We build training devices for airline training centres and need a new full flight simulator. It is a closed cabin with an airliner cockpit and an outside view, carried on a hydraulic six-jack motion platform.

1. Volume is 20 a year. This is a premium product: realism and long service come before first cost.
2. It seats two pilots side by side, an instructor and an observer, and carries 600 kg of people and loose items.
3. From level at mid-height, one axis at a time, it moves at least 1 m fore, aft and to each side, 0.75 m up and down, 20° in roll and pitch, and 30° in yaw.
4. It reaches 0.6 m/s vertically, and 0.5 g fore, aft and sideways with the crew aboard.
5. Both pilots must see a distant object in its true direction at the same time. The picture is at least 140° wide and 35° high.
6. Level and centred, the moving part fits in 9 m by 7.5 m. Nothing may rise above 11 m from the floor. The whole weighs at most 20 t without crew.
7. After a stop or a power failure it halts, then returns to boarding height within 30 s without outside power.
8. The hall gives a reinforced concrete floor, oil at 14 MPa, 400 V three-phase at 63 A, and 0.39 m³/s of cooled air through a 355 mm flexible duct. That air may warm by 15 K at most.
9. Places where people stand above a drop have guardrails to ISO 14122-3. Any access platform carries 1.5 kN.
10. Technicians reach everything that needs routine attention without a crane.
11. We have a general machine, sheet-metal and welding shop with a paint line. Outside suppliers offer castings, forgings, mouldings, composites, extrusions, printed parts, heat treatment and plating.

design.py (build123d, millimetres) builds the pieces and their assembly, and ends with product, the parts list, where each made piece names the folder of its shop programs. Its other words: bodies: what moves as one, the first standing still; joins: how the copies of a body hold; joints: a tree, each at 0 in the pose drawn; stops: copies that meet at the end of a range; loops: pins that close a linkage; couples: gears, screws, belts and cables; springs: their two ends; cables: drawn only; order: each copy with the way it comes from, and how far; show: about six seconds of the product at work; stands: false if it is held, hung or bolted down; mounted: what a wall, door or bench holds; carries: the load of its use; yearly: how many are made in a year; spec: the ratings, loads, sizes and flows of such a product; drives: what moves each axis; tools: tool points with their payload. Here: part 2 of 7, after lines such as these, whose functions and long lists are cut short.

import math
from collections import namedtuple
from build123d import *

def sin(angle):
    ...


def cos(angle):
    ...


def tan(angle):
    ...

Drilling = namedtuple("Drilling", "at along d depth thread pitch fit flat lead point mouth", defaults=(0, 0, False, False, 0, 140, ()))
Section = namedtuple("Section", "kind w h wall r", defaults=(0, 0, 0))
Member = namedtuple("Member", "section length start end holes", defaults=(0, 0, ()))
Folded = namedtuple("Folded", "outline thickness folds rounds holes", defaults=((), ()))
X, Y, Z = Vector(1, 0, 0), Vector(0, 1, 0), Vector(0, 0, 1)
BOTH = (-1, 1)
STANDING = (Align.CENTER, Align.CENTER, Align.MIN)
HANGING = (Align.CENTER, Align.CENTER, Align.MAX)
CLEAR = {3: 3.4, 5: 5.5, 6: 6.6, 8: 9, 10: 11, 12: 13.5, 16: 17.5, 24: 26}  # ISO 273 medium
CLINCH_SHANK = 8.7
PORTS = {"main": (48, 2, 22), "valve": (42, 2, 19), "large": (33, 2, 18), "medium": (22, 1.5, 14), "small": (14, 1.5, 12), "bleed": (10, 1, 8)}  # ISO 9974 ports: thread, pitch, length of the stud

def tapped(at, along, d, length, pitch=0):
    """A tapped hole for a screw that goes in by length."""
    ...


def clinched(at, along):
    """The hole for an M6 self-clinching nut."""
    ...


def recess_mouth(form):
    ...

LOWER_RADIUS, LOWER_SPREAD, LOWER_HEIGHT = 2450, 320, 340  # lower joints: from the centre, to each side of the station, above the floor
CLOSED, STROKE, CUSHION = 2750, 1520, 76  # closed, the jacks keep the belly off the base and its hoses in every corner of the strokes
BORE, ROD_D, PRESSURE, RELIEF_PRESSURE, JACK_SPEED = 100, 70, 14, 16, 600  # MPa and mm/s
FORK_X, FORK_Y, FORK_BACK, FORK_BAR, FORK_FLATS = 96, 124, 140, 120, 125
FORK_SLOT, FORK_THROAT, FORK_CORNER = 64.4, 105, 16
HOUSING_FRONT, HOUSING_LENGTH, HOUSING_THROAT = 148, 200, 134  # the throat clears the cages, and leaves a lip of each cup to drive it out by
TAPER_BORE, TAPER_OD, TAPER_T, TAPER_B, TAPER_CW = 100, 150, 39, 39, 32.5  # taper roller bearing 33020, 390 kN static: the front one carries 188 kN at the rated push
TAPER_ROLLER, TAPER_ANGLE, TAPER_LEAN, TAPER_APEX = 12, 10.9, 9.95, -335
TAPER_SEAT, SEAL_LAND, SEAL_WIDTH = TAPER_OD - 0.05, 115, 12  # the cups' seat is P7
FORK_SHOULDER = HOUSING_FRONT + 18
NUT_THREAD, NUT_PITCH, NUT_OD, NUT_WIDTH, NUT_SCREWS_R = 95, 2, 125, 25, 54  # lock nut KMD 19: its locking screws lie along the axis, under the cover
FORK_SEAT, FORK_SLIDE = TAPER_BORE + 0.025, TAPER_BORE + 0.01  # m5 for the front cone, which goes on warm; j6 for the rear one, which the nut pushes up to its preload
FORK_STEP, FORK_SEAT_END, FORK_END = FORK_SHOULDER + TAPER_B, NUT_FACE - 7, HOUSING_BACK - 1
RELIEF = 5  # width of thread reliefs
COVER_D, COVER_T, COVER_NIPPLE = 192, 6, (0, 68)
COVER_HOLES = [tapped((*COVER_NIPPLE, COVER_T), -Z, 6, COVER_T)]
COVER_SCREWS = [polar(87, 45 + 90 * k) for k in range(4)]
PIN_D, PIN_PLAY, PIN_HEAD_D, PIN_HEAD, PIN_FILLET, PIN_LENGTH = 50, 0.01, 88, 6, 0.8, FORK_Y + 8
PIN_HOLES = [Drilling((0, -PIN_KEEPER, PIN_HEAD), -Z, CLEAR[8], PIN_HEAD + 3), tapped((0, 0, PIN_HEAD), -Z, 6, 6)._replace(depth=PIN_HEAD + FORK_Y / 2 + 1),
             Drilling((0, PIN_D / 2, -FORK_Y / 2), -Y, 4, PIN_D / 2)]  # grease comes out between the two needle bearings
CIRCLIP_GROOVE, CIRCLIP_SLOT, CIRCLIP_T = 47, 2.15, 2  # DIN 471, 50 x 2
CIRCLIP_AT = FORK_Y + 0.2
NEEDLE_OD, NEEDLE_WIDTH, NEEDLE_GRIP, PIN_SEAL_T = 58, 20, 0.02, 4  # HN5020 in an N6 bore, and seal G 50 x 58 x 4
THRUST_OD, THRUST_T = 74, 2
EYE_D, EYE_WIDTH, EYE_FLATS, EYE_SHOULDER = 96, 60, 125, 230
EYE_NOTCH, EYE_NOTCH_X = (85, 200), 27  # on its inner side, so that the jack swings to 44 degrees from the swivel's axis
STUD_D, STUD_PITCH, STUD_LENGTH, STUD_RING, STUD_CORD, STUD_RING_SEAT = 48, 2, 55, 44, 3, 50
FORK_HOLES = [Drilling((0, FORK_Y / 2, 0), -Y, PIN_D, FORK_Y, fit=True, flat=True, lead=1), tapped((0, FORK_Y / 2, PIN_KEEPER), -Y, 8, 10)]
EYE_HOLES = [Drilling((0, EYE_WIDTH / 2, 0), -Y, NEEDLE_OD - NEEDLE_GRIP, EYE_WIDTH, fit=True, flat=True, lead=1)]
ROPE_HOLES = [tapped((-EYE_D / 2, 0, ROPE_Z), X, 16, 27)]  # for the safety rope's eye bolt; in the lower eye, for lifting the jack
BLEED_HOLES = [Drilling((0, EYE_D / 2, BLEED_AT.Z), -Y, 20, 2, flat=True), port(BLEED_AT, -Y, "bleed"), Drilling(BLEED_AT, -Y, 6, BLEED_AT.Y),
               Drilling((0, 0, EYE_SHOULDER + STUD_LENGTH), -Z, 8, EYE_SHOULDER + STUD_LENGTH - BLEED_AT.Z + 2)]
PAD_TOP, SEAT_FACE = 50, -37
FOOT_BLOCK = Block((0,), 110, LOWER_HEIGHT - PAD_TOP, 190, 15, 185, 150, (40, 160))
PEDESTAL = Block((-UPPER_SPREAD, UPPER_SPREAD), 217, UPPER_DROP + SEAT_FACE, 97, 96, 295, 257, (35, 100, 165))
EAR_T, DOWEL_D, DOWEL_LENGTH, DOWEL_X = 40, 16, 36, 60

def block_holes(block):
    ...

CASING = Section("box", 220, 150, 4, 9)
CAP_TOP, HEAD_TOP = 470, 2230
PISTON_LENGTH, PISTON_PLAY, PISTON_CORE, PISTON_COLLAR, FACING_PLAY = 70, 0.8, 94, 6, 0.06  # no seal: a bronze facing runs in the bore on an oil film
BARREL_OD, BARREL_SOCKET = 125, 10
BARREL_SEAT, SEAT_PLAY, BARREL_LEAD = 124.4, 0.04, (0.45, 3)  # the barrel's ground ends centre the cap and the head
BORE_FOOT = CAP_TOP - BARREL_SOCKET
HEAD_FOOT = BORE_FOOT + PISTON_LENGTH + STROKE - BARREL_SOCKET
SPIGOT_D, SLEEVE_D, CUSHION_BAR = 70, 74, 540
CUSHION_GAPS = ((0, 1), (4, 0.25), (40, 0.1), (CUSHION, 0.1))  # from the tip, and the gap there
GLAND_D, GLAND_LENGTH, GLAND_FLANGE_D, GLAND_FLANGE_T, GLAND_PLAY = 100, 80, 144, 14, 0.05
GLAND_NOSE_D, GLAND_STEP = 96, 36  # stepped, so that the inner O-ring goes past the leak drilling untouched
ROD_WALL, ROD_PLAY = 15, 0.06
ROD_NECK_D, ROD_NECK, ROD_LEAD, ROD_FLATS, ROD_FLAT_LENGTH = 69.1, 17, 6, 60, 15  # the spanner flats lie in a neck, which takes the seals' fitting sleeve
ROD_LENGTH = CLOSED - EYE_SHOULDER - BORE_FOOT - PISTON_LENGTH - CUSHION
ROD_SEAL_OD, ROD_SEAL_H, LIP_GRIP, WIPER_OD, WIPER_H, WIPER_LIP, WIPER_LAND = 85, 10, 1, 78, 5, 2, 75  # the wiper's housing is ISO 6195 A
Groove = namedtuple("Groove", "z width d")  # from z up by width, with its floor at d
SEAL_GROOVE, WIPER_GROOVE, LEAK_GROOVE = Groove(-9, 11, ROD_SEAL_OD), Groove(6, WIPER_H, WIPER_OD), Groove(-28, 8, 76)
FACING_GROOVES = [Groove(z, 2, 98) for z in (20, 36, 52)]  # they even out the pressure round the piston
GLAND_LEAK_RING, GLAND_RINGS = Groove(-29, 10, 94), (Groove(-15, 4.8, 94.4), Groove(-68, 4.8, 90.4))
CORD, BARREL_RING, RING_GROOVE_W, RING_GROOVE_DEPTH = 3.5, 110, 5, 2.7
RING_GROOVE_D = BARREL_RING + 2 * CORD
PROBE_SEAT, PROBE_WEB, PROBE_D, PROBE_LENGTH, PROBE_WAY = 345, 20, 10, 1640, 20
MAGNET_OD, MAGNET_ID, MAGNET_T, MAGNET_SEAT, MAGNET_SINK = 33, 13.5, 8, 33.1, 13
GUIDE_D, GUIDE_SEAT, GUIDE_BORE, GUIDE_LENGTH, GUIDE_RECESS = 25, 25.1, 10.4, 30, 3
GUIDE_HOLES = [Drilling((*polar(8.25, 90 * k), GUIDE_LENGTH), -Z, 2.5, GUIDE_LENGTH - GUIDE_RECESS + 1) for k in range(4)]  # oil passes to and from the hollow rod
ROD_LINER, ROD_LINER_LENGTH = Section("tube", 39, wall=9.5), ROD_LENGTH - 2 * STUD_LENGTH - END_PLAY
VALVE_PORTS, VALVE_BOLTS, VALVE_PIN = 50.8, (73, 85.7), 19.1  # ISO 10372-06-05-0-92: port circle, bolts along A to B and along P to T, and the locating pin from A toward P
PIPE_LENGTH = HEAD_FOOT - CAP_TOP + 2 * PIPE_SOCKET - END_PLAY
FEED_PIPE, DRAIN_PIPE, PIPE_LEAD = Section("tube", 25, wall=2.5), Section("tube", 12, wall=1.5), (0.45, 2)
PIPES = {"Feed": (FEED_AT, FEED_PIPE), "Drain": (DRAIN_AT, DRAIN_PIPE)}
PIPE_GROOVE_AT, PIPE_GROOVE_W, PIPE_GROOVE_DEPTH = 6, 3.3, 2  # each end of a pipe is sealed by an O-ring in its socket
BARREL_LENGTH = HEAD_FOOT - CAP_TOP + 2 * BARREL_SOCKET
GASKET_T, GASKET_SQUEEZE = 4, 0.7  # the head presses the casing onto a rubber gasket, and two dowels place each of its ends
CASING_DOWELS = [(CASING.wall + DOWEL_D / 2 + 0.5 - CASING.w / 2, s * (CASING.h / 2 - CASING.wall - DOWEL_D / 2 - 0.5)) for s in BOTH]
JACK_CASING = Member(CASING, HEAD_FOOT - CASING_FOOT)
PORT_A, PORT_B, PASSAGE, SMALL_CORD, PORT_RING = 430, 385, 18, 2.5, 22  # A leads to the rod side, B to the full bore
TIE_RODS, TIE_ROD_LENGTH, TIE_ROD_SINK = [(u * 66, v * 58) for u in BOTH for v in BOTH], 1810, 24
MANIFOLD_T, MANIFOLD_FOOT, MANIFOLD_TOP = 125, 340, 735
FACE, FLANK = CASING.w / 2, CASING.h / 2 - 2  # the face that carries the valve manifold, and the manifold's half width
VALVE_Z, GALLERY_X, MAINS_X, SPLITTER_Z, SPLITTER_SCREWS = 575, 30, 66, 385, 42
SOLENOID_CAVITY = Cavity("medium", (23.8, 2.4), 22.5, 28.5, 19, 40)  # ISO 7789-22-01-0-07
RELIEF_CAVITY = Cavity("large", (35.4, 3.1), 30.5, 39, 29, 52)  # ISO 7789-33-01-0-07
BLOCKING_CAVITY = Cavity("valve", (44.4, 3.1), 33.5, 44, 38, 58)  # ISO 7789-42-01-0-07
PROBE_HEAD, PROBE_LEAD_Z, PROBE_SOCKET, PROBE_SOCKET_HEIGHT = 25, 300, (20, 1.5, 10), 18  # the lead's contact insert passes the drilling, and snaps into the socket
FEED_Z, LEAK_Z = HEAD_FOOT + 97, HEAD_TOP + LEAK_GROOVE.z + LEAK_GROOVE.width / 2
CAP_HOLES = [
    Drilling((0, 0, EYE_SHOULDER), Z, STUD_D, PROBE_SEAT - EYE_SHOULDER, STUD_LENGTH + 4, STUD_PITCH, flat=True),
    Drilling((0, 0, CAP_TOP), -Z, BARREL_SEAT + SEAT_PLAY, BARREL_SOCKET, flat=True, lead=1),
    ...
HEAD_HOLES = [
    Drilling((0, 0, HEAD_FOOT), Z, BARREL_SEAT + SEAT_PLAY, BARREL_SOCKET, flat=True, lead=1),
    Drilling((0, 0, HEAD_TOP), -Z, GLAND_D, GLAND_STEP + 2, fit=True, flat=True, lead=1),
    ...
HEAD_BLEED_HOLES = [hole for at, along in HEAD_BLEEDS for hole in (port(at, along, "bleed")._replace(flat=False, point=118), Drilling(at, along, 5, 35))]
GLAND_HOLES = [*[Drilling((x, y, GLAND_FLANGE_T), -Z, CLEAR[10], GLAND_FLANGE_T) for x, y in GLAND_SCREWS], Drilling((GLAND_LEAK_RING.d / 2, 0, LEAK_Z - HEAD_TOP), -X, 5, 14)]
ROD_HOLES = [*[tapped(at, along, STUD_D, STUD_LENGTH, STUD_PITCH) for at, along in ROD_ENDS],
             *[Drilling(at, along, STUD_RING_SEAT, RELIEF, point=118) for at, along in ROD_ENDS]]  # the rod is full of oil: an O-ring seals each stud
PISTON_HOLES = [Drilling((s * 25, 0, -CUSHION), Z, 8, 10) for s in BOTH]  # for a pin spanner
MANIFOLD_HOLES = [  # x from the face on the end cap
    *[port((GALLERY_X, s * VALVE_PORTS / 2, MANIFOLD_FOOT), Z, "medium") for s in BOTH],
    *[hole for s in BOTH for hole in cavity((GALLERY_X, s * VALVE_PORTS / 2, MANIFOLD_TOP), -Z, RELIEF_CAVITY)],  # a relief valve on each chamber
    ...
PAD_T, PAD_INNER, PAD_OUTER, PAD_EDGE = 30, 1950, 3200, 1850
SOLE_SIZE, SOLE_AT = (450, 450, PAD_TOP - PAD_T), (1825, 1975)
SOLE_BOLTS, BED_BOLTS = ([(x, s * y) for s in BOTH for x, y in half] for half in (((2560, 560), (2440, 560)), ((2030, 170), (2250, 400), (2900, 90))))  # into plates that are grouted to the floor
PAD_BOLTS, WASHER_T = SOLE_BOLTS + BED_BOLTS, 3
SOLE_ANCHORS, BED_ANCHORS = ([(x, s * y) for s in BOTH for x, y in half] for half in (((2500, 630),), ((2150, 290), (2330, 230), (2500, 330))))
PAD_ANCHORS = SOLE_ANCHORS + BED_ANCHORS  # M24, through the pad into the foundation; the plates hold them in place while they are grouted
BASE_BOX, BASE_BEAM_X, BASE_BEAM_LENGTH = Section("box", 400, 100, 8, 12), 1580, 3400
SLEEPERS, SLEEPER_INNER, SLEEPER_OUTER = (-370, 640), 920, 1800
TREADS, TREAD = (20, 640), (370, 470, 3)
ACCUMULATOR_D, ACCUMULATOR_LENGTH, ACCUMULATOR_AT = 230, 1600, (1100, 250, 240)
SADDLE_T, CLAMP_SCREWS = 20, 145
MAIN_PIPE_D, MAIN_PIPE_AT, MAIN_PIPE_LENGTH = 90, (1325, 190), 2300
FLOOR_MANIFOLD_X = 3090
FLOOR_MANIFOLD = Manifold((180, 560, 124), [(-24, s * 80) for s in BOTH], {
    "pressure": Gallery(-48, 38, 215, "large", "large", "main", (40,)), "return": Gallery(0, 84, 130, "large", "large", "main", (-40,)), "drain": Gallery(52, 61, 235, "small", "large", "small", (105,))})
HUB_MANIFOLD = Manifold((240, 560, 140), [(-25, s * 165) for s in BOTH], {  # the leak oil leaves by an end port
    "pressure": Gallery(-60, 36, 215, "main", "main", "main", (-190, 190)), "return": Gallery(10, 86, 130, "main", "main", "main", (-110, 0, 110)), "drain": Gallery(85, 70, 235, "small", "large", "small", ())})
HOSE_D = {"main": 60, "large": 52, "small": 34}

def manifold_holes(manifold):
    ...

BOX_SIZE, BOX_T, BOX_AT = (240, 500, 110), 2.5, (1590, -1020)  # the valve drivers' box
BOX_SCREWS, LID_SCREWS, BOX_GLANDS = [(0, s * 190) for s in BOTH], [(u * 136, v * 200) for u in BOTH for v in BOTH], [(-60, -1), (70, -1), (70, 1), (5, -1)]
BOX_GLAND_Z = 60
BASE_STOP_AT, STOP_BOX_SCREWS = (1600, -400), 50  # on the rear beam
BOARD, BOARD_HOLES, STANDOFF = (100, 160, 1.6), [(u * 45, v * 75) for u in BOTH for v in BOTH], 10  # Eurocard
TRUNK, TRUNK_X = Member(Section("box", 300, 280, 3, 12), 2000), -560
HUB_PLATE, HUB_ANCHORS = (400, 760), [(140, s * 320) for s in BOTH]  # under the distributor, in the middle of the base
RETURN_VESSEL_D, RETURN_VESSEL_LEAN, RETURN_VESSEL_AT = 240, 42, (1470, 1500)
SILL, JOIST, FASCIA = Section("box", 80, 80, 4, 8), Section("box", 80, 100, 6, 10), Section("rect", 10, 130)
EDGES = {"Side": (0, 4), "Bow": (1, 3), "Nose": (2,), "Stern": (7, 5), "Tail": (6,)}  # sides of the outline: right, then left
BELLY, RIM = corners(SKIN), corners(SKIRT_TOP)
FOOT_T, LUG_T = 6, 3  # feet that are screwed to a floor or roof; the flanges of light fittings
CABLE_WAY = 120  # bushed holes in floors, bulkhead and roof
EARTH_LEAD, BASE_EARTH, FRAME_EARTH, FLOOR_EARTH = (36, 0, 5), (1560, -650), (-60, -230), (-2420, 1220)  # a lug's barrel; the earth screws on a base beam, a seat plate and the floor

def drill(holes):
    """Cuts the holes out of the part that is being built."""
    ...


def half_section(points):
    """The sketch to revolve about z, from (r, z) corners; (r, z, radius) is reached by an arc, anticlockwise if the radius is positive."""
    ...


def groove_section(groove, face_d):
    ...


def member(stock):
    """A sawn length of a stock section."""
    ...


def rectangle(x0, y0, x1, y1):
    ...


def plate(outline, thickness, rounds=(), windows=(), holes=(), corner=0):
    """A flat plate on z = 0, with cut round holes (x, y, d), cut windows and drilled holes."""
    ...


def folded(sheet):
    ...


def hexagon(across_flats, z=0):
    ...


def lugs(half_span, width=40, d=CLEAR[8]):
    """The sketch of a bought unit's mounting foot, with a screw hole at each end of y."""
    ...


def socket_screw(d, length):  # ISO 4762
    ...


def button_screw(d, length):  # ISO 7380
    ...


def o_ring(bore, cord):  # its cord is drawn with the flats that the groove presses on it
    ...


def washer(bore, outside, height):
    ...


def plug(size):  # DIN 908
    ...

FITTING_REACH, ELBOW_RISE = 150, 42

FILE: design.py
def hose_end(size, elbow=False):
    """A swaged hose end on its stud coupling; the elbow's hose leaves along x."""
    d, _, stud = PORTS[size]
    way = Plane.YZ.shift_origin((0, 0, ELBOW_RISE)) if elbow else Plane.XY
    with BuildPart() as piece:
        Cylinder(d / 2, stud, align=HANGING)
        extrude(hexagon(d + 8), amount=16)
        if elbow:
            Cylinder(d / 2 + 2, ELBOW_RISE + d / 2 + 3, align=STANDING)
        with Locations(way):
            Cylinder(d / 2, FITTING_REACH, align=STANDING)
        with Locations(way.offset(FITTING_REACH)):
            Cylinder(HOSE_D[size] / 2 + 3, 75, align=HANGING)
        with BuildSketch(way.offset(35)):
            RegularPolygon(d / 2 + 6, 6, major_radius=False)
        extrude(amount=24)
        with Locations(way):
            Cylinder(0.35 * d, FITTING_REACH, align=STANDING, mode=Mode.SUBTRACT)
        with Locations((0, 0, -stud)):
            Cylinder(0.36 * d, stud + (ELBOW_RISE + 0.4 * d if elbow else 1), align=STANDING, mode=Mode.SUBTRACT)
    return piece.part


def hex_bolt(d, length):  # ISO 4017
    flats, height = 1.5 * d, 0.625 * d
    land, bevel = flats / 2 - 0.1, 0.1 * d
    with BuildPart() as bolt:
        extrude(hexagon(flats), amount=height)
        revolve(half_section([(0, 0), (land, 0), (0.59 * flats, bevel), (0.59 * flats, height - bevel), (land, height), (0, height)]), Axis.Z, mode=Mode.INTERSECT)
        Cylinder(d / 2, length, align=HANGING)
    return bolt.part


def make_block_bolt():
    return hex_bolt(24, 65)


def make_floor_bolt():
    return hex_bolt(16, 50)


def make_floor_washer():
    return washer(17, 30, WASHER_T)


ANCHOR_HEIGHT, ANCHOR_WASHER_T = 82, 4


def make_anchor_rod():  # the 300 mm that are grouted into the foundation are left out
    with BuildPart() as rod:
        Cylinder(12, ANCHOR_HEIGHT, align=STANDING)
        chamfer(rod.edges().sort_by(Axis.Z)[-1], 2)
    return rod.part


def make_anchor_washer():
    return washer(25, 44, ANCHOR_WASHER_T)


def make_anchor_nut():  # ISO 4032
    with BuildPart() as nut:
        extrude(hexagon(36), amount=21.5)
        Hole(12)
    return nut.part


def make_dowel():  # ISO 2338
    with BuildPart() as pin:
        Cylinder(DOWEL_D / 2, DOWEL_LENGTH, align=STANDING)
        chamfer(pin.edges().filter_by(GeomType.CIRCLE), 0.8)
    return pin.part


def make_fixing_screw():
    return socket_screw(8, 16)


def make_hatch_screw():
    return socket_screw(8, 20)


def make_gland_screw():
    return socket_screw(10, 30)


def make_valve_screw():
    return socket_screw(10, 60)


def make_manifold_screw():
    return socket_screw(12, 140)


def make_floor_manifold_screw():
    return socket_screw(12, 140)


def make_hub_screw():
    return socket_screw(12, 160)


def make_tie_rod():
    with BuildPart() as rod:
        Cylinder(8, TIE_ROD_LENGTH, align=STANDING)
        chamfer(rod.edges().filter_by(GeomType.CIRCLE), 1)
    return rod.part


def make_tie_washer():
    return washer(17, 30, WASHER_T)


def make_tie_nut():  # ISO 4032, class 10
    with BuildPart() as nut:
        extrude(hexagon(24), amount=14.8)
        Hole(8)
    return nut.part


def make_panel_screw():
    return button_screw(6, 12)


def make_floor_screw():  # ISO 10642 M6 x 16
    with BuildPart() as screw:
        revolve(half_section([(0, -16), (3, -16), (3, -3.72), (6.72, 0), (0, 0)]), Axis.Z)
        extrude(hexagon(4), amount=-2.5, mode=Mode.SUBTRACT)
    return screw.part


def make_board_screw():  # ISO 7045 M3 x 6
    with BuildPart() as screw:
        revolve(half_section([(0, -6), (1.5, -6), (1.5, 0), (2.8, 0), (2.8, 1.4), (1.8, 2.4), (0, 2.4)]), Axis.Z)
        with BuildSketch(Plane.XY.offset(2.4)):
            Rectangle(3, 0.7)
            Rectangle(0.7, 3)
        extrude(amount=-1.4, mode=Mode.SUBTRACT)
    return screw.part


def make_clinch_nut():
    with BuildPart() as nut:
        revolve(half_section([(3, -0.9), (CLINCH_SHANK / 2, -0.9), (CLINCH_SHANK / 2, 0), (5.5, 0), (5.5, 4), (3, 4)]), Axis.Z)
    return nut.part


def make_cable_bush():
    r = CABLE_WAY / 2
    with BuildPart() as bush:
        revolve(half_section([(r - 4, -14), (r - 1, -14), (r, -12), (r, 0), (r + 8, 0), (r + 8, 3), (r - 4, 3)]), Axis.Z)
    return bush.part


TOOTHED_T = 0.8


def make_toothed_washer():  # DIN 6797 A, as pressed flat
    with BuildPart() as ring:
        add(washer(8.4, 15, TOOTHED_T))
        with PolarLocations(7.5, 8):
            Box(3, 2.2, TOOTHED_T, align=STANDING, mode=Mode.SUBTRACT)
    return ring.part


def make_earth_lug():  # its lead leaves along x; the paint under it is scraped off
    with BuildPart() as lug:
        with BuildSketch():
            with Locations((5, 0)):
                SlotOverall(28, 16)
        extrude(amount=LUG_T)
        with Locations(Plane(origin=EARTH_LEAD, z_dir=-X)):
            Cylinder(4.5, 22, align=STANDING)
        Hole(4.2)
    return lug.part


def make_standoff():
    return washer(3, 4.2, STANDOFF)


def make_large_plug():
    return plug("large")


def make_medium_plug():
    return plug("medium")


def make_small_plug():
    return plug("small")


def make_bleed_plug():
    return plug("bleed")


def make_hose_end():
    return hose_end("large")


def make_main_hose_end():
    return hose_end("main")


def make_main_hose_elbow():
    return hose_end("main", elbow=True)


def make_check_valve():  # in the elbow of each pump's hose: it keeps the accumulators charged when the pumps stop
    return hose_end("main", elbow=True)


def make_drain_hose_end():
    return hose_end("small")


# ================================================================ Swivel joints


def fork_shank(stock=0):
    seat, slide = (FORK_SEAT + stock) / 2, (FORK_SLIDE + stock) / 2
    return [(NUT_THREAD / 2 - 2, FORK_END), (NUT_THREAD / 2, FORK_END - 2), (NUT_THREAD / 2, FORK_SEAT_END), (FORK_SLIDE / 2 - 1, FORK_SEAT_END), (slide, FORK_SEAT_END - 1), (slide, FORK_STEP + 3), (seat, FORK_STEP),
            (seat, FORK_SHOULDER + 2), (FORK_SEAT / 2 + 2, FORK_SHOULDER, 2), (SEAL_LAND / 2 - 1, FORK_SHOULDER), (SEAL_LAND / 2, FORK_SHOULDER - 2),
            (SEAL_LAND / 2, FORK_BACK + 2), (SEAL_LAND / 2 + 2, FORK_BACK, 2), (88, FORK_BACK)]


FORK_SHANK = fork_shank()
FORK_RELIEF = Groove(FORK_SEAT_END, RELIEF, NUT_THREAD - 3)


def stud_profile(shoulder):
    end = shoulder + STUD_LENGTH
    return [(STUD_D / 2 - 2, end), (STUD_D / 2, end - 2), (STUD_D / 2, shoulder)]


EYE_STUD = [*stud_profile(EYE_SHOULDER), (EYE_D / 2 - 6, EYE_SHOULDER), (EYE_D / 2, EYE_SHOULDER - 6)]
EYE_RELIEF = Groove(EYE_SHOULDER, RELIEF, STUD_D - 3)
PIN_GROOVE = Groove(-CIRCLIP_AT - CIRCLIP_SLOT, CIRCLIP_SLOT, CIRCLIP_GROOVE)


def make_swivel_fork():  # of bar that is sold quenched and tempered: 139 MPa at its shoulder under the rated push, and 213 when the relief valve opens
    with BuildPart() as fork:
        with BuildSketch(Plane.XZ):
            Circle(FORK_X / 2)
            Rectangle(FORK_X, FORK_FLATS, align=(Align.CENTER, Align.MIN))
            Polygon(*rectangle(-FORK_BAR / 2, FORK_FLATS, FORK_BAR / 2, FORK_END), align=None)
        extrude(amount=FORK_Y / 2, both=True)
        revolve(half_section([(0, FORK_END), *FORK_SHANK, (FORK_SHANK[-1][0], -FORK_X), (0, -FORK_X)]), Axis.Z, mode=Mode.INTERSECT)
        revolve(groove_section(FORK_RELIEF, NUT_THREAD), Axis.Z, mode=Mode.SUBTRACT)
        with BuildSketch(Plane.YZ):
            with Locations((0, FORK_THROAT)):
                RectangleRounded(FORK_SLOT, FORK_THROAT + FORK_X, FORK_CORNER, align=(Align.CENTER, Align.MAX))
        extrude(amount=FORK_X, both=True, mode=Mode.SUBTRACT)
        drill(FORK_HOLES)
    return fork.part


def make_jack_eye():
    with BuildPart() as eye:
        revolve(half_section([(0, EYE_SHOULDER + STUD_LENGTH), *EYE_STUD, (EYE_D / 2, 0), (0, -EYE_D / 2, -EYE_D / 2)]), Axis.Z)
        revolve(groove_section(EYE_RELIEF, STUD_D), Axis.Z, mode=Mode.SUBTRACT)
        with Locations(*[(0, s * (EYE_WIDTH + EYE_D) / 2, EYE_FLATS) for s in BOTH]):
            Box(2 * EYE_D, EYE_D, EYE_FLATS + EYE_D, align=HANGING, mode=Mode.SUBTRACT)
        with Locations((EYE_NOTCH_X + EYE_D / 2, 0, EYE_NOTCH[0])):
            Box(EYE_D, 2 * EYE_D, EYE_NOTCH[1] - EYE_NOTCH[0], align=STANDING, mode=Mode.SUBTRACT)
        drill(EYE_HOLES + ROPE_HOLES + BLEED_HOLES)
    return eye.part


def pin_profile(d):
    return [(d / 2 - 1.5, -PIN_LENGTH), (d / 2, 3 - PIN_LENGTH), (d / 2, -PIN_FILLET), (d / 2 + PIN_FILLET, 0, -PIN_FILLET), (PIN_HEAD_D / 2, 0), (PIN_HEAD_D / 2, PIN_HEAD)]


def make_joint_pin():
    with BuildPart() as pin:
        revolve(half_section([(0, -PIN_LENGTH), *pin_profile(PIN_D - PIN_PLAY), (0, PIN_HEAD)]), Axis.Z)
        revolve(groove_section(PIN_GROOVE, PIN_D), Axis.Z, mode=Mode.SUBTRACT)
        drill(PIN_HOLES)
    return pin.part


def bearing_block(block):
    with BuildPart() as piece:
        with BuildSketch() as outline:
            Polygon(*rectangle(-block.half_width, -block.foot, block.half_width, block.crown), align=None)
            Polygon(*rectangle(-block.ear, -block.foot, block.ear, EAR_T - block.foot), align=None)
            fillet(outline.vertices().group_by(Axis.Y)[-1], block.corner)
            fillet(outline.vertices().group_by(Axis.Y)[1], 10)
            with Locations(*[(x, 0) for x in block.axes]):
                Circle(HOUSING_THROAT / 2, mode=Mode.SUBTRACT)
        extrude(amount=HOUSING_LENGTH)
        drill(block_holes(block))
    return piece.part


def make_foot_block():
    return bearing_block(FOOT_BLOCK)


def make_pedestal():
    return bearing_block(PEDESTAL)


def make_bearing_cover():
    with BuildPart() as cover:
        Cylinder(COVER_D / 2, COVER_T, align=STANDING)
        with Locations(*COVER_SCREWS):
            Hole(CLEAR[8] / 2)
        drill(COVER_HOLES)
    return cover.part


def make_grease_nipple():  # DIN 71412 A, M6
    with BuildPart() as nipple:
        revolve(half_section([(0, -5.5), (3, -5.5), (3, 3), (2.2, 5), (3.25, 7), (2, 10), (0, 10)]), Axis.Z)
        extrude(hexagon(7), amount=3)
    return nipple.part


def make_bearing_cup():
    slope = tan(TAPER_ANGLE)
    with BuildPart() as ring:
        Cylinder(TAPER_OD / 2, TAPER_CW, align=STANDING)
        chamfer(ring.edges().filter_by(GeomType.CIRCLE).sort_by(Axis.Z)[0], 1.5)
        Cone(0.04 - TAPER_APEX * slope, 0.04 + (TAPER_CW - TAPER_APEX) * slope, TAPER_CW, align=STANDING, mode=Mode.SUBTRACT)
    return ring.part


def make_bearing_cone():  # the rollers are drawn as the band that they sweep
    inner, outer = tan(2 * TAPER_LEAN - TAPER_ANGLE), tan(TAPER_ANGLE)  # the slopes of the two raceways
    low, high = TAPER_T - 0.87 * TAPER_B, TAPER_T - 0.19 * TAPER_B  # the rollers lie between two ribs
    small_rib, large_rib = (low - TAPER_APEX) * inner + 0.12 * TAPER_ROLLER, (high - TAPER_APEX) * inner + 0.35 * TAPER_ROLLER
    rollers = [((z - TAPER_APEX) * outer, z) for z in (low, high)]
    with BuildPart() as ring:
        revolve(half_section([(TAPER_BORE / 2, TAPER_T - TAPER_B), (small_rib, TAPER_T - TAPER_B), (small_rib, low), *rollers, (large_rib, high), (large_rib, TAPER_T),
                              (TAPER_BORE / 2 + 2.5, TAPER_T), (TAPER_BORE / 2, TAPER_T - 2.5)]), Axis.Z)
    return ring.part


def make_grease_seal():
    land, seat = SEAL_LAND / 2, TAPER_OD / 2
    with BuildPart() as seal:
        revolve(half_section([(land + 2, 0), (seat, 0), (seat, SEAL_WIDTH), (seat - 3, SEAL_WIDTH), (seat - 3, 3), (land + 5, 3), (land + 4, 10), (land, 9)]), Axis.Z)
    return seal.part


def make_lock_nut():  # four sunk screws draw its two halves together, which locks the thread
    with BuildPart() as nut:
        revolve(half_section([(NUT_THREAD / 2, 0), (NUT_OD / 2 - 4, 0), (NUT_OD / 2, 2.5), (NUT_OD / 2, NUT_WIDTH), (NUT_THREAD / 2, NUT_WIDTH)]), Axis.Z)
        with PolarLocations(NUT_OD / 2, 4):
            Box(7, 8, NUT_WIDTH, align=STANDING, mode=Mode.SUBTRACT)
        revolve(groove_section(Groove(NUT_WIDTH / 2, 1, NUT_OD - 6), NUT_OD), Axis.Z, mode=Mode.SUBTRACT)
        with BuildSketch(Plane.XY.offset(NUT_WIDTH)), PolarLocations(NUT_SCREWS_R, 4, 45):
            RegularPolygon(2.5, 6, major_radius=False)
        extrude(amount=-4, mode=Mode.SUBTRACT)
    return nut.part


def make_needle_bearing():
    return washer(PIN_D + 0.03, NEEDLE_OD, NEEDLE_WIDTH)


def make_pin_seal():
    r, seat = PIN_D / 2, NEEDLE_OD / 2
    with BuildPart() as seal:
        revolve(half_section([(r + 1, 0), (seat, 0), (seat, PIN_SEAL_T), (seat - 1.5, PIN_SEAL_T), (r + 2, 1.5), (r + 0.8, PIN_SEAL_T), (r, PIN_SEAL_T - 0.5)]), Axis.Z)
    return seal.part


def make_thrust_washer():
    return washer(PIN_D + 0.3, THRUST_OD, THRUST_T)


def make_circlip():
    inner = CIRCLIP_GROOVE / 2
    with BuildPart() as ring:
        with BuildSketch():
            with Locations((0, 1)):
                Circle(inner + 4)
            with Locations((0, -inner - 2)):
                Rectangle(16, 9)
            Circle(inner, mode=Mode.SUBTRACT)
            Rectangle(6, 2 * inner, align=(Align.CENTER, Align.MAX), mode=Mode.SUBTRACT)
            with Locations((-5.5, -inner - 3.5), (5.5, -inner - 3.5)):
                Circle(1.25, mode=Mode.SUBTRACT)
        extrude(amount=CIRCLIP_T)
    return ring.part


# ================================================================ Jacks

PISTON_SHOULDER = PISTON_LENGTH + CUSHION
PISTON_UPPER = [*stud_profile(PISTON_SHOULDER), *[(SLEEVE_D / 2 - gap, PISTON_SHOULDER - z) for z, gap in CUSHION_GAPS],
                (PISTON_CORE / 2 - 1, PISTON_LENGTH), (PISTON_CORE / 2, PISTON_LENGTH - 1), (PISTON_CORE / 2, PISTON_COLLAR), ((BORE - PISTON_PLAY) / 2, PISTON_COLLAR)]
PISTON_LOWER = [*[(SPIGOT_D / 2 - gap, z - CUSHION) for z, gap in CUSHION_GAPS], ((BORE - PISTON_PLAY) / 2 - 1, 0), ((BORE - PISTON_PLAY) / 2, 1)]
GUIDE_FOOT = MAGNET_SINK - CUSHION
PISTON_SEATS = [(MAGNET_SEAT / 2, -CUSHION), (MAGNET_SEAT / 2, GUIDE_FOOT), (GUIDE_SEAT / 2 + 0.5, GUIDE_FOOT), (GUIDE_SEAT / 2, GUIDE_FOOT + 0.5), (GUIDE_SEAT / 2, GUIDE_FOOT + GUIDE_LENGTH + 0.2)]
GUIDE_INSIDE = [(PROBE_WAY / 2, 0), (PROBE_WAY / 2, GUIDE_RECESS), (GUIDE_BORE / 2 + 1, GUIDE_RECESS), (GUIDE_BORE / 2, GUIDE_RECESS + 2), (GUIDE_BORE / 2, GUIDE_LENGTH)]
FACING_BORE, FACING_R, FACING_TOP = PISTON_CORE + 0.03, (BORE - FACING_PLAY) / 2, PISTON_LENGTH - 1
FACING_OUTSIDE = [(FACING_R - 0.5, FACING_TOP), (FACING_R, FACING_TOP - 2), (FACING_R, PISTON_COLLAR + 2), (FACING_R - 0.5, PISTON_COLLAR)]
PISTON_RELIEF = Groove(PISTON_SHOULDER, RELIEF, STUD_D - 3)
GLAND_OUTSIDE = [((GLAND_NOSE_D - GLAND_PLAY) / 2 - 1.5, -GLAND_LENGTH), ((GLAND_NOSE_D - GLAND_PLAY) / 2, 4 - GLAND_LENGTH), ((GLAND_NOSE_D - GLAND_PLAY) / 2, -GLAND_STEP),
                 ((GLAND_D - GLAND_PLAY) / 2, 3 - GLAND_STEP), ((GLAND_D - GLAND_PLAY) / 2, 0), (GLAND_FLANGE_D / 2, 0), (GLAND_FLANGE_D / 2, GLAND_FLANGE_T)]
GLAND_CONE, GLAND_LAND, GLAND_RELIEF = 0.1, 8, 0.3  # on the diameter, the bearing narrows by the first toward its land; beyond the leak groove the bore stands clear by the last
GLAND_BEARING = [(ROD_D / 2 + 1.5, -GLAND_LENGTH), ((ROD_D + GLAND_CONE) / 2, 4 - GLAND_LENGTH), (ROD_D / 2, LEAK_GROOVE.z - GLAND_LAND), (ROD_D / 2, LEAK_Z - HEAD_TOP)]
GLAND_MOUTH = [(WIPER_LAND / 2, GLAND_FLANGE_T), (WIPER_LAND / 2, WIPER_GROOVE.z + 1), ((ROD_D + GLAND_RELIEF) / 2, WIPER_GROOVE.z + 1), ((ROD_D + GLAND_RELIEF) / 2, LEAK_Z - HEAD_TOP)]
BARREL_INSIDE = [(BORE / 2, 0), (BORE / 2, BARREL_LENGTH - BARREL_LEAD[1]), (BORE / 2 + BARREL_LEAD[0], BARREL_LENGTH)]
BARREL_ENDS = [Groove(z, BARREL_SOCKET + 1, BARREL_SEAT) for z in (0, BARREL_LENGTH - BARREL_SOCKET - 1)]
BLOCK_CHAMFER = 5
PIPE_GROOVES = {"cap": CAP_TOP - PIPE_GROOVE_AT - PIPE_GROOVE_W, "head": HEAD_FOOT + PIPE_GROOVE_AT}
BARREL_GROOVES = {"cap": BORE_FOOT - RING_GROOVE_DEPTH, "head": HEAD_FOOT + BARREL_SOCKET}


def ring_grooves(end):
    """Cuts the grooves for the O-rings of barrel and pipes into the cap or the head that is being built."""
    revolve(groove_section(Groove(BARREL_GROOVES[end], RING_GROOVE_DEPTH, RING_GROOVE_D - 2 * RING_GROOVE_W), RING_GROOVE_D), Axis.Z, mode=Mode.SUBTRACT)
    drill([Drilling((*at, PIPE_GROOVES[end]), Z, tube.w + 2 * PIPE_GROOVE_DEPTH, PIPE_GROOVE_W, flat=True) for at, tube in PIPES.values()])


def make_end_cap():
    with BuildPart() as cap:
        with Locations((0, 0, EYE_SHOULDER)):
            Box(CASING.w, CASING.h, CAP_TOP - EYE_SHOULDER, align=STANDING)
        chamfer(cap.edges().filter_by(Axis.Z), BLOCK_CHAMFER)
        drill(CAP_HOLES)
        ring_grooves("cap")
    return cap.part


def make_jack_head():
    with BuildPart() as head:
        with Locations((0, 0, HEAD_FOOT)):
            Box(CASING.w, CASING.h, HEAD_TOP - HEAD_FOOT, align=STANDING)
        chamfer(head.edges().filter_by(Axis.Z), BLOCK_CHAMFER)
        drill(HEAD_HOLES + HEAD_BLEED_HOLES)
        ring_grooves("head")
    return head.part


def make_barrel():  # honed tube, H8, with its ends ground square
    with BuildPart() as barrel:
        revolve(half_section([*BARREL_INSIDE, (BARREL_OD / 2, BARREL_LENGTH), (BARREL_OD / 2, 0)]), Axis.Z)
        for end in BARREL_ENDS:
            revolve(groove_section(end, BARREL_OD), Axis.Z, mode=Mode.SUBTRACT)
    return barrel.part


def make_jack_casing():
    return member(JACK_CASING)


def make_casing_gasket():
    x, y = CASING.w / 2, CASING.h / 2
    half = [(x - 9, y - 22), (x - 25, y - 6), (40 - x, y - 6), (9 - x, y - 37)]
    return plate(rectangle(-x, -y, x, y), GASKET_T, [(u, v, DOWEL_D) for u, v in CASING_DOWELS], [[*half, *[(u, -v) for u, v in half[::-1]]]], corner=CASING.r)


def pipe_noses(tube):
    """The lead-ins for the O-rings in cap and head."""
    r, (drop, run) = tube.w / 2, PIPE_LEAD
    return [(r - drop, 0), (r, run)], [(r, PIPE_LENGTH - run), (r - drop, PIPE_LENGTH)]


def oil_pipe(tube):
    bore, (lower, upper) = tube.w / 2 - tube.wall, pipe_noses(tube)
    with BuildPart() as pipe:
        revolve(half_section([(bore, 0), *lower, *upper, (bore, PIPE_LENGTH)]), Axis.Z)
    return pipe.part


def make_feed_pipe():
    return oil_pipe(FEED_PIPE)


def make_drain_pipe():
    return oil_pipe(DRAIN_PIPE)


ROD_R = (ROD_D - ROD_PLAY) / 2
ROD_OUTSIDE = [(ROD_R - 0.4, 0), (ROD_R, 3), (ROD_R, ROD_LENGTH - ROD_NECK - ROD_LEAD), (ROD_NECK_D / 2, ROD_LENGTH - ROD_NECK), (ROD_NECK_D / 2, ROD_LENGTH)]


def make_rod():  # hollow, for the position probe
    with BuildPart() as rod:
        revolve(half_section([(ROD_D / 2 - ROD_WALL, 0), *ROD_OUTSIDE, (ROD_D / 2 - ROD_WALL, ROD_LENGTH)]), Axis.Z)
        with Locations(*[(0, s * (ROD_FLATS + ROD_D) / 2, ROD_LENGTH) for s in BOTH]):
            Box(ROD_D, ROD_D, ROD_FLAT_LENGTH, align=HANGING, mode=Mode.SUBTRACT)
        drill(ROD_HOLES)
    return rod.part


def make_piston():  # with a tapered cushion spigot at each end
    with BuildPart() as piston:
        revolve(half_section([(PROBE_WAY / 2, PISTON_SHOULDER + STUD_LENGTH), *PISTON_UPPER, *PISTON_LOWER[::-1], *PISTON_SEATS, (PROBE_WAY / 2, PISTON_SEATS[-1][1])]), Axis.Z)
        revolve(groove_section(PISTON_RELIEF, STUD_D), Axis.Z, mode=Mode.SUBTRACT)
        drill(PISTON_HOLES)
    return piston.part


def make_probe_guide():  # the magnet's spacer keeps it in
    with BuildPart() as guide:
        revolve(half_section([*GUIDE_INSIDE, (GUIDE_D / 2, GUIDE_LENGTH), (GUIDE_D / 2, 0)]), Axis.Z)
        drill(GUIDE_HOLES)
    return guide.part


def make_rod_liner():
    return washer(ROD_LINER.w - 2 * ROD_LINER.wall, ROD_LINER.w, ROD_LINER_LENGTH)


def make_piston_facing():
    with BuildPart() as facing:
        revolve(half_section([*FACING_OUTSIDE, (FACING_BORE / 2, PISTON_COLLAR), (FACING_BORE / 2, FACING_TOP)]), Axis.Z)
        for groove in FACING_GROOVES:
            revolve(groove_section(groove, BORE), Axis.Z, mode=Mode.SUBTRACT)
    return facing.part


def make_gland():  # a conical hydrostatic bearing: the rod side's oil floats the rod, and drains off before the seal
    with BuildPart() as gland:
        revolve(half_section([*GLAND_OUTSIDE, *GLAND_MOUTH, *GLAND_BEARING[::-1]]), Axis.Z)
        for groove in (SEAL_GROOVE, WIPER_GROOVE, LEAK_GROOVE):
            revolve(groove_section(groove, ROD_D), Axis.Z, mode=Mode.SUBTRACT)
        for groove in (GLAND_LEAK_RING, *GLAND_RINGS):
            revolve(groove_section(groove, GLAND_D), Axis.Z, mode=Mode.SUBTRACT)
        drill(GLAND_HOLES)
    return gland.part


def make_valve_manifold():
    with BuildPart() as manifold:
        with Locations((MANIFOLD_T / 2, 0, MANIFOLD_FOOT)):
            Box(MANIFOLD_T, 2 * FLANK, MANIFOLD_TOP - MANIFOLD_FOOT, align=STANDING)
        drill(MANIFOLD_HOLES)
    return manifold.part


def make_rod_seal():  # the lips open toward +z; the outer one is drawn unsqueezed
    r, w, h = ROD_D / 2, (ROD_SEAL_OD - ROD_D) / 2, ROD_SEAL_H
    with BuildPart() as seal:
        revolve(half_section([(r + 0.5 * w, 0.55 * h), (r + 0.3 * w, h), (r + 0.12 * w, h), (r - 0.1, 0.82 * h), (r + 0.05 * w, 0), (r + 0.95 * w, 0), (r + w + LIP_GRIP, 0.82 * h), (r + 0.88 * w, h), (r + 0.7 * w, h)]), Axis.Z)
    return seal.part


def make_wiper():
    with BuildPart() as wiper:
        revolve(half_section([(ROD_D / 2 + 1, 0), (WIPER_OD / 2, 0), (WIPER_OD / 2, WIPER_H), (WIPER_LAND / 2 - 0.3, WIPER_H), (ROD_D / 2 - 0.1, WIPER_H + WIPER_LIP)]), Axis.Z)
    return wiper.part


def make_barrel_ring():
    return o_ring(BARREL_RING, CORD)


def make_gland_ring():
    return o_ring(94, CORD)


def make_gland_nose_ring():
    return o_ring(90, CORD)


def make_stud_ring():
    return o_ring(STUD_RING, STUD_CORD)

def make_port_ring():
    return o_ring(PORT_RING, SMALL_CORD)


def make_feed_ring():
    return o_ring(25, SMALL_CORD)


def make_drain_ring():
    return o_ring(12, SMALL_CORD)


def make_position_probe():  # a box spanner reaches it through the eye's thread, with the lead inside the spanner
    with BuildPart() as probe:
        extrude(hexagon(32), amount=-12)
        Cylinder(15, PROBE_HEAD, align=HANGING)
        Cylinder(9, PROBE_WEB - 2, align=STANDING)
        Cylinder(PROBE_D / 2, PROBE_LENGTH, align=STANDING)
        chamfer(probe.edges().sort_by(Axis.Z)[-1], 1)
    return probe.part


def make_probe_socket():  # keyed, M12
    with BuildPart() as socket:
        Cylinder(PROBE_SOCKET[0] / 2, PROBE_SOCKET[2], align=HANGING)
        extrude(hexagon(24), amount=5)
        Cylinder(6, PROBE_SOCKET_HEIGHT, align=STANDING)
    return socket.part


def make_magnet_spacer():  # it keeps the steel piston from shorting the magnet's field
    return washer(MAGNET_ID, MAGNET_OD, MAGNET_SINK - MAGNET_T)


def make_probe_magnet():
    return washer(MAGNET_ID, MAGNET_OD, MAGNET_T)


VALVE_LUG, VALVE_PLUG = 47, (0, 72, 105)


def make_servo_valve():  # y along the spool
    with BuildPart() as valve:
        Box(105, 95, VALVE_LUG, align=STANDING)
        with Locations((VALVE_PIN, VALVE_PORTS / 2)):
            Cylinder(3, 6, align=HANGING)  # locating pin
        Box(66, 70, 76, align=STANDING)
        with Locations((0, 0, 38)):
            Box(40, 170, 60)  # the spool's end caps
        with BuildSketch(Plane.XY.offset(76)):
            RectangleRounded(60, 66, 12)  # torque motor
        extrude(amount=56)
        with Locations(Plane(origin=VALVE_PLUG, z_dir=-Y)):
            Cylinder(13, 50, align=STANDING)
        with GridLocations(VALVE_BOLTS[1], VALVE_BOLTS[0], 2, 2):
            Cylinder(CLEAR[10] / 2, VALVE_LUG, align=STANDING, mode=Mode.SUBTRACT)
        with PolarLocations(VALVE_PORTS / 2, 4):
            Cylinder(8, 25, align=STANDING, mode=Mode.SUBTRACT)
    return valve.part


def cartridge(size, body_d, height, form=None):
    """A transducer, or a valve whose nose reaches into its cavity's reamed bore. Its O-rings, on the nose and under the hexagon, are drawn as lands"""
    d, _, stud = PORTS[size]
    with BuildPart() as piece:
        Cylinder(d / 2, stud, align=HANGING)
        if form:
            (top, _), (foot, depth), _ = recess_mouth(form)
            Cone(foot / 2, top / 2, depth, align=HANGING)
            Cylinder(0.36 * form.nose, form.step, align=HANGING)
            with Locations((0, 0, -form.step)):
                Cylinder(form.nose / 2, form.depth - form.step - 2, align=HANGING)
        extrude(hexagon(d + 5), amount=14)
        with Locations((0, 0, 14)):
            Cylinder(body_d / 2, height - 30, align=STANDING)
        Cylinder(7, height, align=STANDING)
    return piece.part


SOLENOID_HEIGHT, TRANSDUCER_HEIGHT = 100, 60


def make_blocking_valve():
    return cartridge(BLOCKING_CAVITY.size, 45, SOLENOID_HEIGHT, BLOCKING_CAVITY)


def make_abort_valve():
    return cartridge(SOLENOID_CAVITY.size, 45, SOLENOID_HEIGHT, SOLENOID_CAVITY)


def make_homing_valve():
    return cartridge(SOLENOID_CAVITY.size, 38, SOLENOID_HEIGHT, SOLENOID_CAVITY)


def make_relief_valve():
    return cartridge(RELIEF_CAVITY.size, 32, 70, RELIEF_CAVITY)


def make_pressure_transducer():
    return cartridge("medium", 22, TRANSDUCER_HEIGHT)


SPLITTER_HEIGHT, SOCKET_PITCH = 42, 20
SPLITTER_SOCKETS = [(u * SOCKET_PITCH, v * SOCKET_PITCH) for u in (-1, 0, 1) for v in (-1, 0, 1)]


def make_signal_splitter():
    with BuildPart() as splitter:
        extrude(lugs(SPLITTER_SCREWS, 30), amount=FOOT_T)
        Box(62, 64, 30, align=STANDING)
        with Locations(*SPLITTER_SOCKETS):
            Cylinder(7.5, SPLITTER_HEIGHT, align=STANDING)  # keyed M12 sockets
    return splitter.part


# ================================================================ Base

BASE_BEAM = Member(BASE_BOX, BASE_BEAM_LENGTH, holes=[tapped((BASE_BEAM_LENGTH / 2 + y, BASE_BEAM_X - x, BASE_BOX.h / 2), -Z, 8, BASE_BOX.wall)
                                                      for x, y in [BASE_EARTH, *[(BOX_AT[0] + u, BOX_AT[1] + v) for u, v in BOX_SCREWS], *[(RETURN_VESSEL_AT[0] + s * 60, RETURN_VESSEL_AT[1] + 130) for s in BOTH]]]
                   + [tapped((BASE_BEAM_LENGTH / 2 + BASE_STOP_AT[1] + s * STOP_BOX_SCREWS, BASE_BEAM_X - BASE_STOP_AT[0], BASE_BOX.h / 2), -Z, 6, BASE_BOX.wall) for s in BOTH])
SLEEPER = Member(Section("rect", 120, PAD_TOP), SLEEPER_OUTER - SLEEPER_INNER, holes=[tapped((ACCUMULATOR_AT[0] + s * CLAMP_SCREWS - SLEEPER_INNER, 0, PAD_TOP / 2), -Z, 8, 10) for s in BOTH])
RETURN_MAIN = Member(Section("tube", MAIN_PIPE_D, wall=5), MAIN_PIPE_LENGTH)
PIPE_END_T = 25
PIPE_END_HOLES = [tapped((0, 0, PIPE_END_T), -Z, PORTS["main"][0], PIPE_END_T, PORTS["main"][1])]
PAD_HOLES = [*[tapped((LOWER_RADIUS + HOUSING_FRONT + z, s * LOWER_SPREAD + u * FOOT_BLOCK.bolt_x, PAD_T), -Z, 24, PAD_T) for s in BOTH for u in BOTH for z in FOOT_BLOCK.bolt_z],
             *[Drilling((LOWER_RADIUS + HOUSING_FRONT + HOUSING_LENGTH / 2, s * LOWER_SPREAD + u * DOWEL_X, PAD_T), -Z, DOWEL_D, PAD_T + 6, fit=True) for s in BOTH for u in BOTH],
             *[tapped((FLOOR_MANIFOLD_X + x, y, PAD_T), -Z, 12, PAD_T) for x, y in FLOOR_MANIFOLD.bolts],
             *[Drilling((x, y, PAD_T), -Z, CLEAR[16], PAD_T + 6) for x, y in PAD_BOLTS], *[Drilling((x, y, PAD_T), -Z, CLEAR[24], PAD_T + 9) for x, y in PAD_ANCHORS]]
HUB_HOLES = [*[tapped((x, y, PAD_TOP), -Z, 12, 20) for x, y in HUB_MANIFOLD.bolts], *[Drilling((x, y, PAD_TOP), -Z, CLEAR[16], PAD_TOP + 9) for x, y in HUB_ANCHORS]]
SOLE_BOLT_PLACES, SOLE_ANCHOR_PLACES = ([Vector(x, y).rotate(Axis.Z, 60) - Vector(SOLE_AT) for x, y in points if y < 0] for points in (SOLE_BOLTS, SOLE_ANCHORS))
SOLE_HOLES = [tapped(at + Z * SOLE_SIZE[2], -Z, d, SOLE_SIZE[2]) for d, places in ((16, SOLE_BOLT_PLACES), (24, SOLE_ANCHOR_PLACES)) for at in places]
BED_HOLES = [tapped((x, y, SOLE_SIZE[2]), -Z, d, SOLE_SIZE[2]) for d, places in ((16, BED_BOLTS), (24, BED_ANCHORS)) for x, y in places]
BOX_LIP = 24


def driver_box():
    x, y, t = BOX_SIZE[0] / 2 - 2 * BOX_T, BOX_SIZE[1] / 2 - 2 * BOX_T, BOX_T
    wall, lipped = [(90, t, BOX_SIZE[2] - 2 * t)], [(90, t, BOX_SIZE[2] - 4 * t), (-90, t, BOX_LIP)]
    folds = [((x, 3 - y), (x, y - 3), lipped), ((-x, y - 3), (-x, 3 - y), lipped), ((3 - x, -y), (x - 3, -y), wall), ((x - 3, y), (3 - x, y), wall)]
    holes = [*[Drilling((u, v * BOX_SIZE[1] / 2, BOX_GLAND_Z), -v * Y, 25, 12) for u, v in BOX_GLANDS], *[Drilling((u, v, t), -Z, 4.2, 6) for u, v in BOARD_HOLES]]
    return Folded(rectangle(-x, -y, x, y), t, folds, [(u, v, CLEAR[8]) for u, v in BOX_SCREWS], [*holes, *[clinched((u, v, BOX_SIZE[2]), -Z) for u, v in LID_SCREWS]])


DRIVER_BOX = driver_box()


def pad_outline(inner, outer, edge):
    half = [(r, (edge - r * cos(60)) / sin(60)) for r in (outer, inner)]
    return [*half, *[(x, -y) for x, y in half[::-1]]]


def make_sole_plate():
    return plate(rectangle(-SOLE_SIZE[0] / 2, -SOLE_SIZE[1] / 2, SOLE_SIZE[0] / 2, SOLE_SIZE[1] / 2), SOLE_SIZE[2], holes=SOLE_HOLES, corner=15)


def make_bed_plate():  # with holes to pour the grout through
    return plate(pad_outline(PAD_INNER + 20, FLOOR_MANIFOLD_X - 60, SOLE_AT[0] - SOLE_SIZE[0] / 2 - 5), SOLE_SIZE[2], [(x, 0, 100) for x in (2200, 2600)], holes=BED_HOLES, corner=25)


def make_corner_pad():
    return plate(pad_outline(PAD_INNER, PAD_OUTER, PAD_EDGE), PAD_T, holes=PAD_HOLES, corner=25)


def make_hub_plate():
    return plate(rectangle(-HUB_PLATE[0] / 2, -HUB_PLATE[1] / 2, HUB_PLATE[0] / 2, HUB_PLATE[1] / 2), PAD_TOP, holes=HUB_HOLES, corner=25)


def make_base_beam():
    return member(BASE_BEAM)


def make_sleeper():
    return member(SLEEPER)


def make_tread():
    return plate(rectangle(-TREAD[0] / 2, -TREAD[1] / 2, TREAD[0] / 2, TREAD[1] / 2), TREAD[2], corner=10)


def make_pipe_saddle():
    return plate(rectangle(-55, PAD_TOP, 55, MAIN_PIPE_AT[1] + 70), SADDLE_T / 2, [(0, MAIN_PIPE_AT[1], MAIN_PIPE_D + 0.2)])


def make_return_main():
    return member(RETURN_MAIN)


def make_pipe_end():
    with BuildPart() as end:
        Cylinder(MAIN_PIPE_D / 2, PIPE_END_T, align=STANDING)
        drill(PIPE_END_HOLES)
    return end.part


def make_cable_trunk():
    return member(TRUNK)


def manifold_block(manifold):
    with BuildPart() as block:
        Box(*manifold.size, align=STANDING)
        drill(manifold_holes(manifold))
    return block.part


def make_floor_manifold():
    return manifold_block(FLOOR_MANIFOLD)


def make_hub_manifold():
    return manifold_block(HUB_MANIFOLD)


def make_driver_box():
    return folded(DRIVER_BOX)


def make_driver_box_lid():
    x, y = BOX_SIZE[0] / 2 + BOX_T + BOX_LIP, BOX_SIZE[1] / 2
    return plate(rectangle(-x, -y, x, y), BOX_T, [(u, v, CLEAR[6]) for u, v in LID_SCREWS], corner=5)


def make_valve_driver_board():
    return plate(rectangle(-BOARD[0] / 2, -BOARD[1] / 2, BOARD[0] / 2, BOARD[1] / 2), BOARD[2], [(x, y, 3.2) for x, y in BOARD_HOLES])


def make_cable_gland():
    with BuildPart() as gland:
        Cylinder(12.5, 9, align=HANGING)
        extrude(hexagon(29), amount=6.5)
        Cylinder(12.5, 27, align=STANDING)
        extrude(hexagon(29, 12), amount=11)
        Hole(8.5)
    return gland.part


def make_gland_nut():
    with BuildPart() as nut:
        extrude(hexagon(30), amount=3.5)
        Hole(12.5)
    return nut.part


def vessel(d, length):
    r = d / 2
    return half_section([(0, -length / 2), (r, r - length / 2, r), (r, length / 2 - r), (0, length / 2, r)])


SAFETY_BLOCK = ACCUMULATOR_LENGTH / 2 + 75


def make_accumulator():  # its safety block has an inlet along -x and an outlet along z
    with BuildPart() as accumulator:
        revolve(vessel(ACCUMULATOR_D, ACCUMULATOR_LENGTH), Axis.Z)
        Cylinder(30, ACCUMULATOR_LENGTH + 90)
        with Locations((0, 0, SAFETY_BLOCK)):
            Box(100, 100, 90)
            Cylinder(33, 110, align=STANDING)
            Cylinder(33, 110, rotation=(0, -90, 0), align=STANDING)
    return accumulator.part


DUMP_PORT = (0, -130, 45)


def make_dump_valve():  # on a tee that the return oil runs straight through; the solenoid stands along x, and pressure comes to the side port
    with BuildPart() as valve:
        add(make_main_hose_end())
        with Locations((0, 0, 16)):
            Box(90, 90, 58, align=STANDING)
        with Locations(Plane.YZ.shift_origin((0, 0, 45))):
            Cylinder(42, 210, align=STANDING)
            with Locations((0, 0, 200)):
                Box(130, 120, 110, align=STANDING)
        with Locations(Plane(origin=DUMP_PORT, z_dir=Y)):
            Cylinder(28, 90, align=STANDING)
            Cylinder(11, 90, align=STANDING, mode=Mode.SUBTRACT)
        Cylinder(17, FITTING_REACH, align=STANDING, mode=Mode.SUBTRACT)
    return valve.part


def make_rope_eye():  # DIN 580 M16; its ring is drawn eight-sided in section
    with BuildPart() as eye:
        Cylinder(8, 27, align=HANGING)
        Cone(17.5, 12, 13, align=STANDING)
        with BuildSketch(Plane.XY.offset(33)), Locations((24.5, 0)):
            RegularPolygon(7, 8, major_radius=False, rotation=22.5)
        revolve(axis=Axis((0, 0, 33), Y))
    return eye.part


def make_accumulator_clamp():
    height = ACCUMULATOR_AT[2] - PAD_TOP
    with BuildPart() as clamp:
        extrude(lugs(CLAMP_SCREWS), amount=FOOT_T)
        with BuildSketch(Plane.YZ):
            Rectangle(160, height, align=(Align.CENTER, Align.MIN))
            with Locations((0, height)):
                Circle(ACCUMULATOR_D / 2 + 6)
                Circle(ACCUMULATOR_D / 2, mode=Mode.SUBTRACT)
        extrude(amount=18, both=True)
    return clamp.part


RETURN_VESSEL = Plane(origin=(-370, 0, 330), z_dir=(-cos(RETURN_VESSEL_LEAN), 0, sin(RETURN_VESSEL_LEAN)))


def make_return_accumulator():  # on its bracket
    with BuildPart() as accumulator:
        revolve(RETURN_VESSEL.location * half_section([(0, -210), (70, -210), (RETURN_VESSEL_D / 2, -160, 50), (RETURN_VESSEL_D / 2, -15), (RETURN_VESSEL_D / 2 + 5, -15), (RETURN_VESSEL_D / 2 + 5, 15),
                                                       (RETURN_VESSEL_D / 2, 15), (RETURN_VESSEL_D / 2, 160), (70, 210, 50), (20, 210), (20, 250), (0, 250)]), Axis(RETURN_VESSEL.origin, RETURN_VESSEL.z_dir))
        with Locations(RETURN_VESSEL):
            Cylinder(35, 320, align=HANGING)
        with Locations((-100, 0, 0)):
            Box(130, 100, 170, align=STANDING)
            Box(200, 90, FOOT_T, align=STANDING)
        extrude(lugs(60), amount=FOOT_T)
    return accumulator.part


# ================================================================ Deck frame, belly and skirt


def heading(outline, k):
    return (outline[(k + 1) % 8] - outline[k]).normalized()


def turn_at(outline, k):
    return heading(outline, k - 1).get_angle(heading(outline, k % 8))


def ring_member(outline, k, section, offset):
    """The mitred length along one side of an outline, its middle offset outward."""
    first, second = turn_at(outline, k) / 2, turn_at(outline, k + 1) / 2
    return Member(section, (outline[(k + 1) % 8] - outline[k]).length + offset * (tan(first) + tan(second)), first, -second)


SILLS = {edge: ring_member(BELLY, sides[0], SILL, -SILL.w / 2) for edge, sides in EDGES.items()}
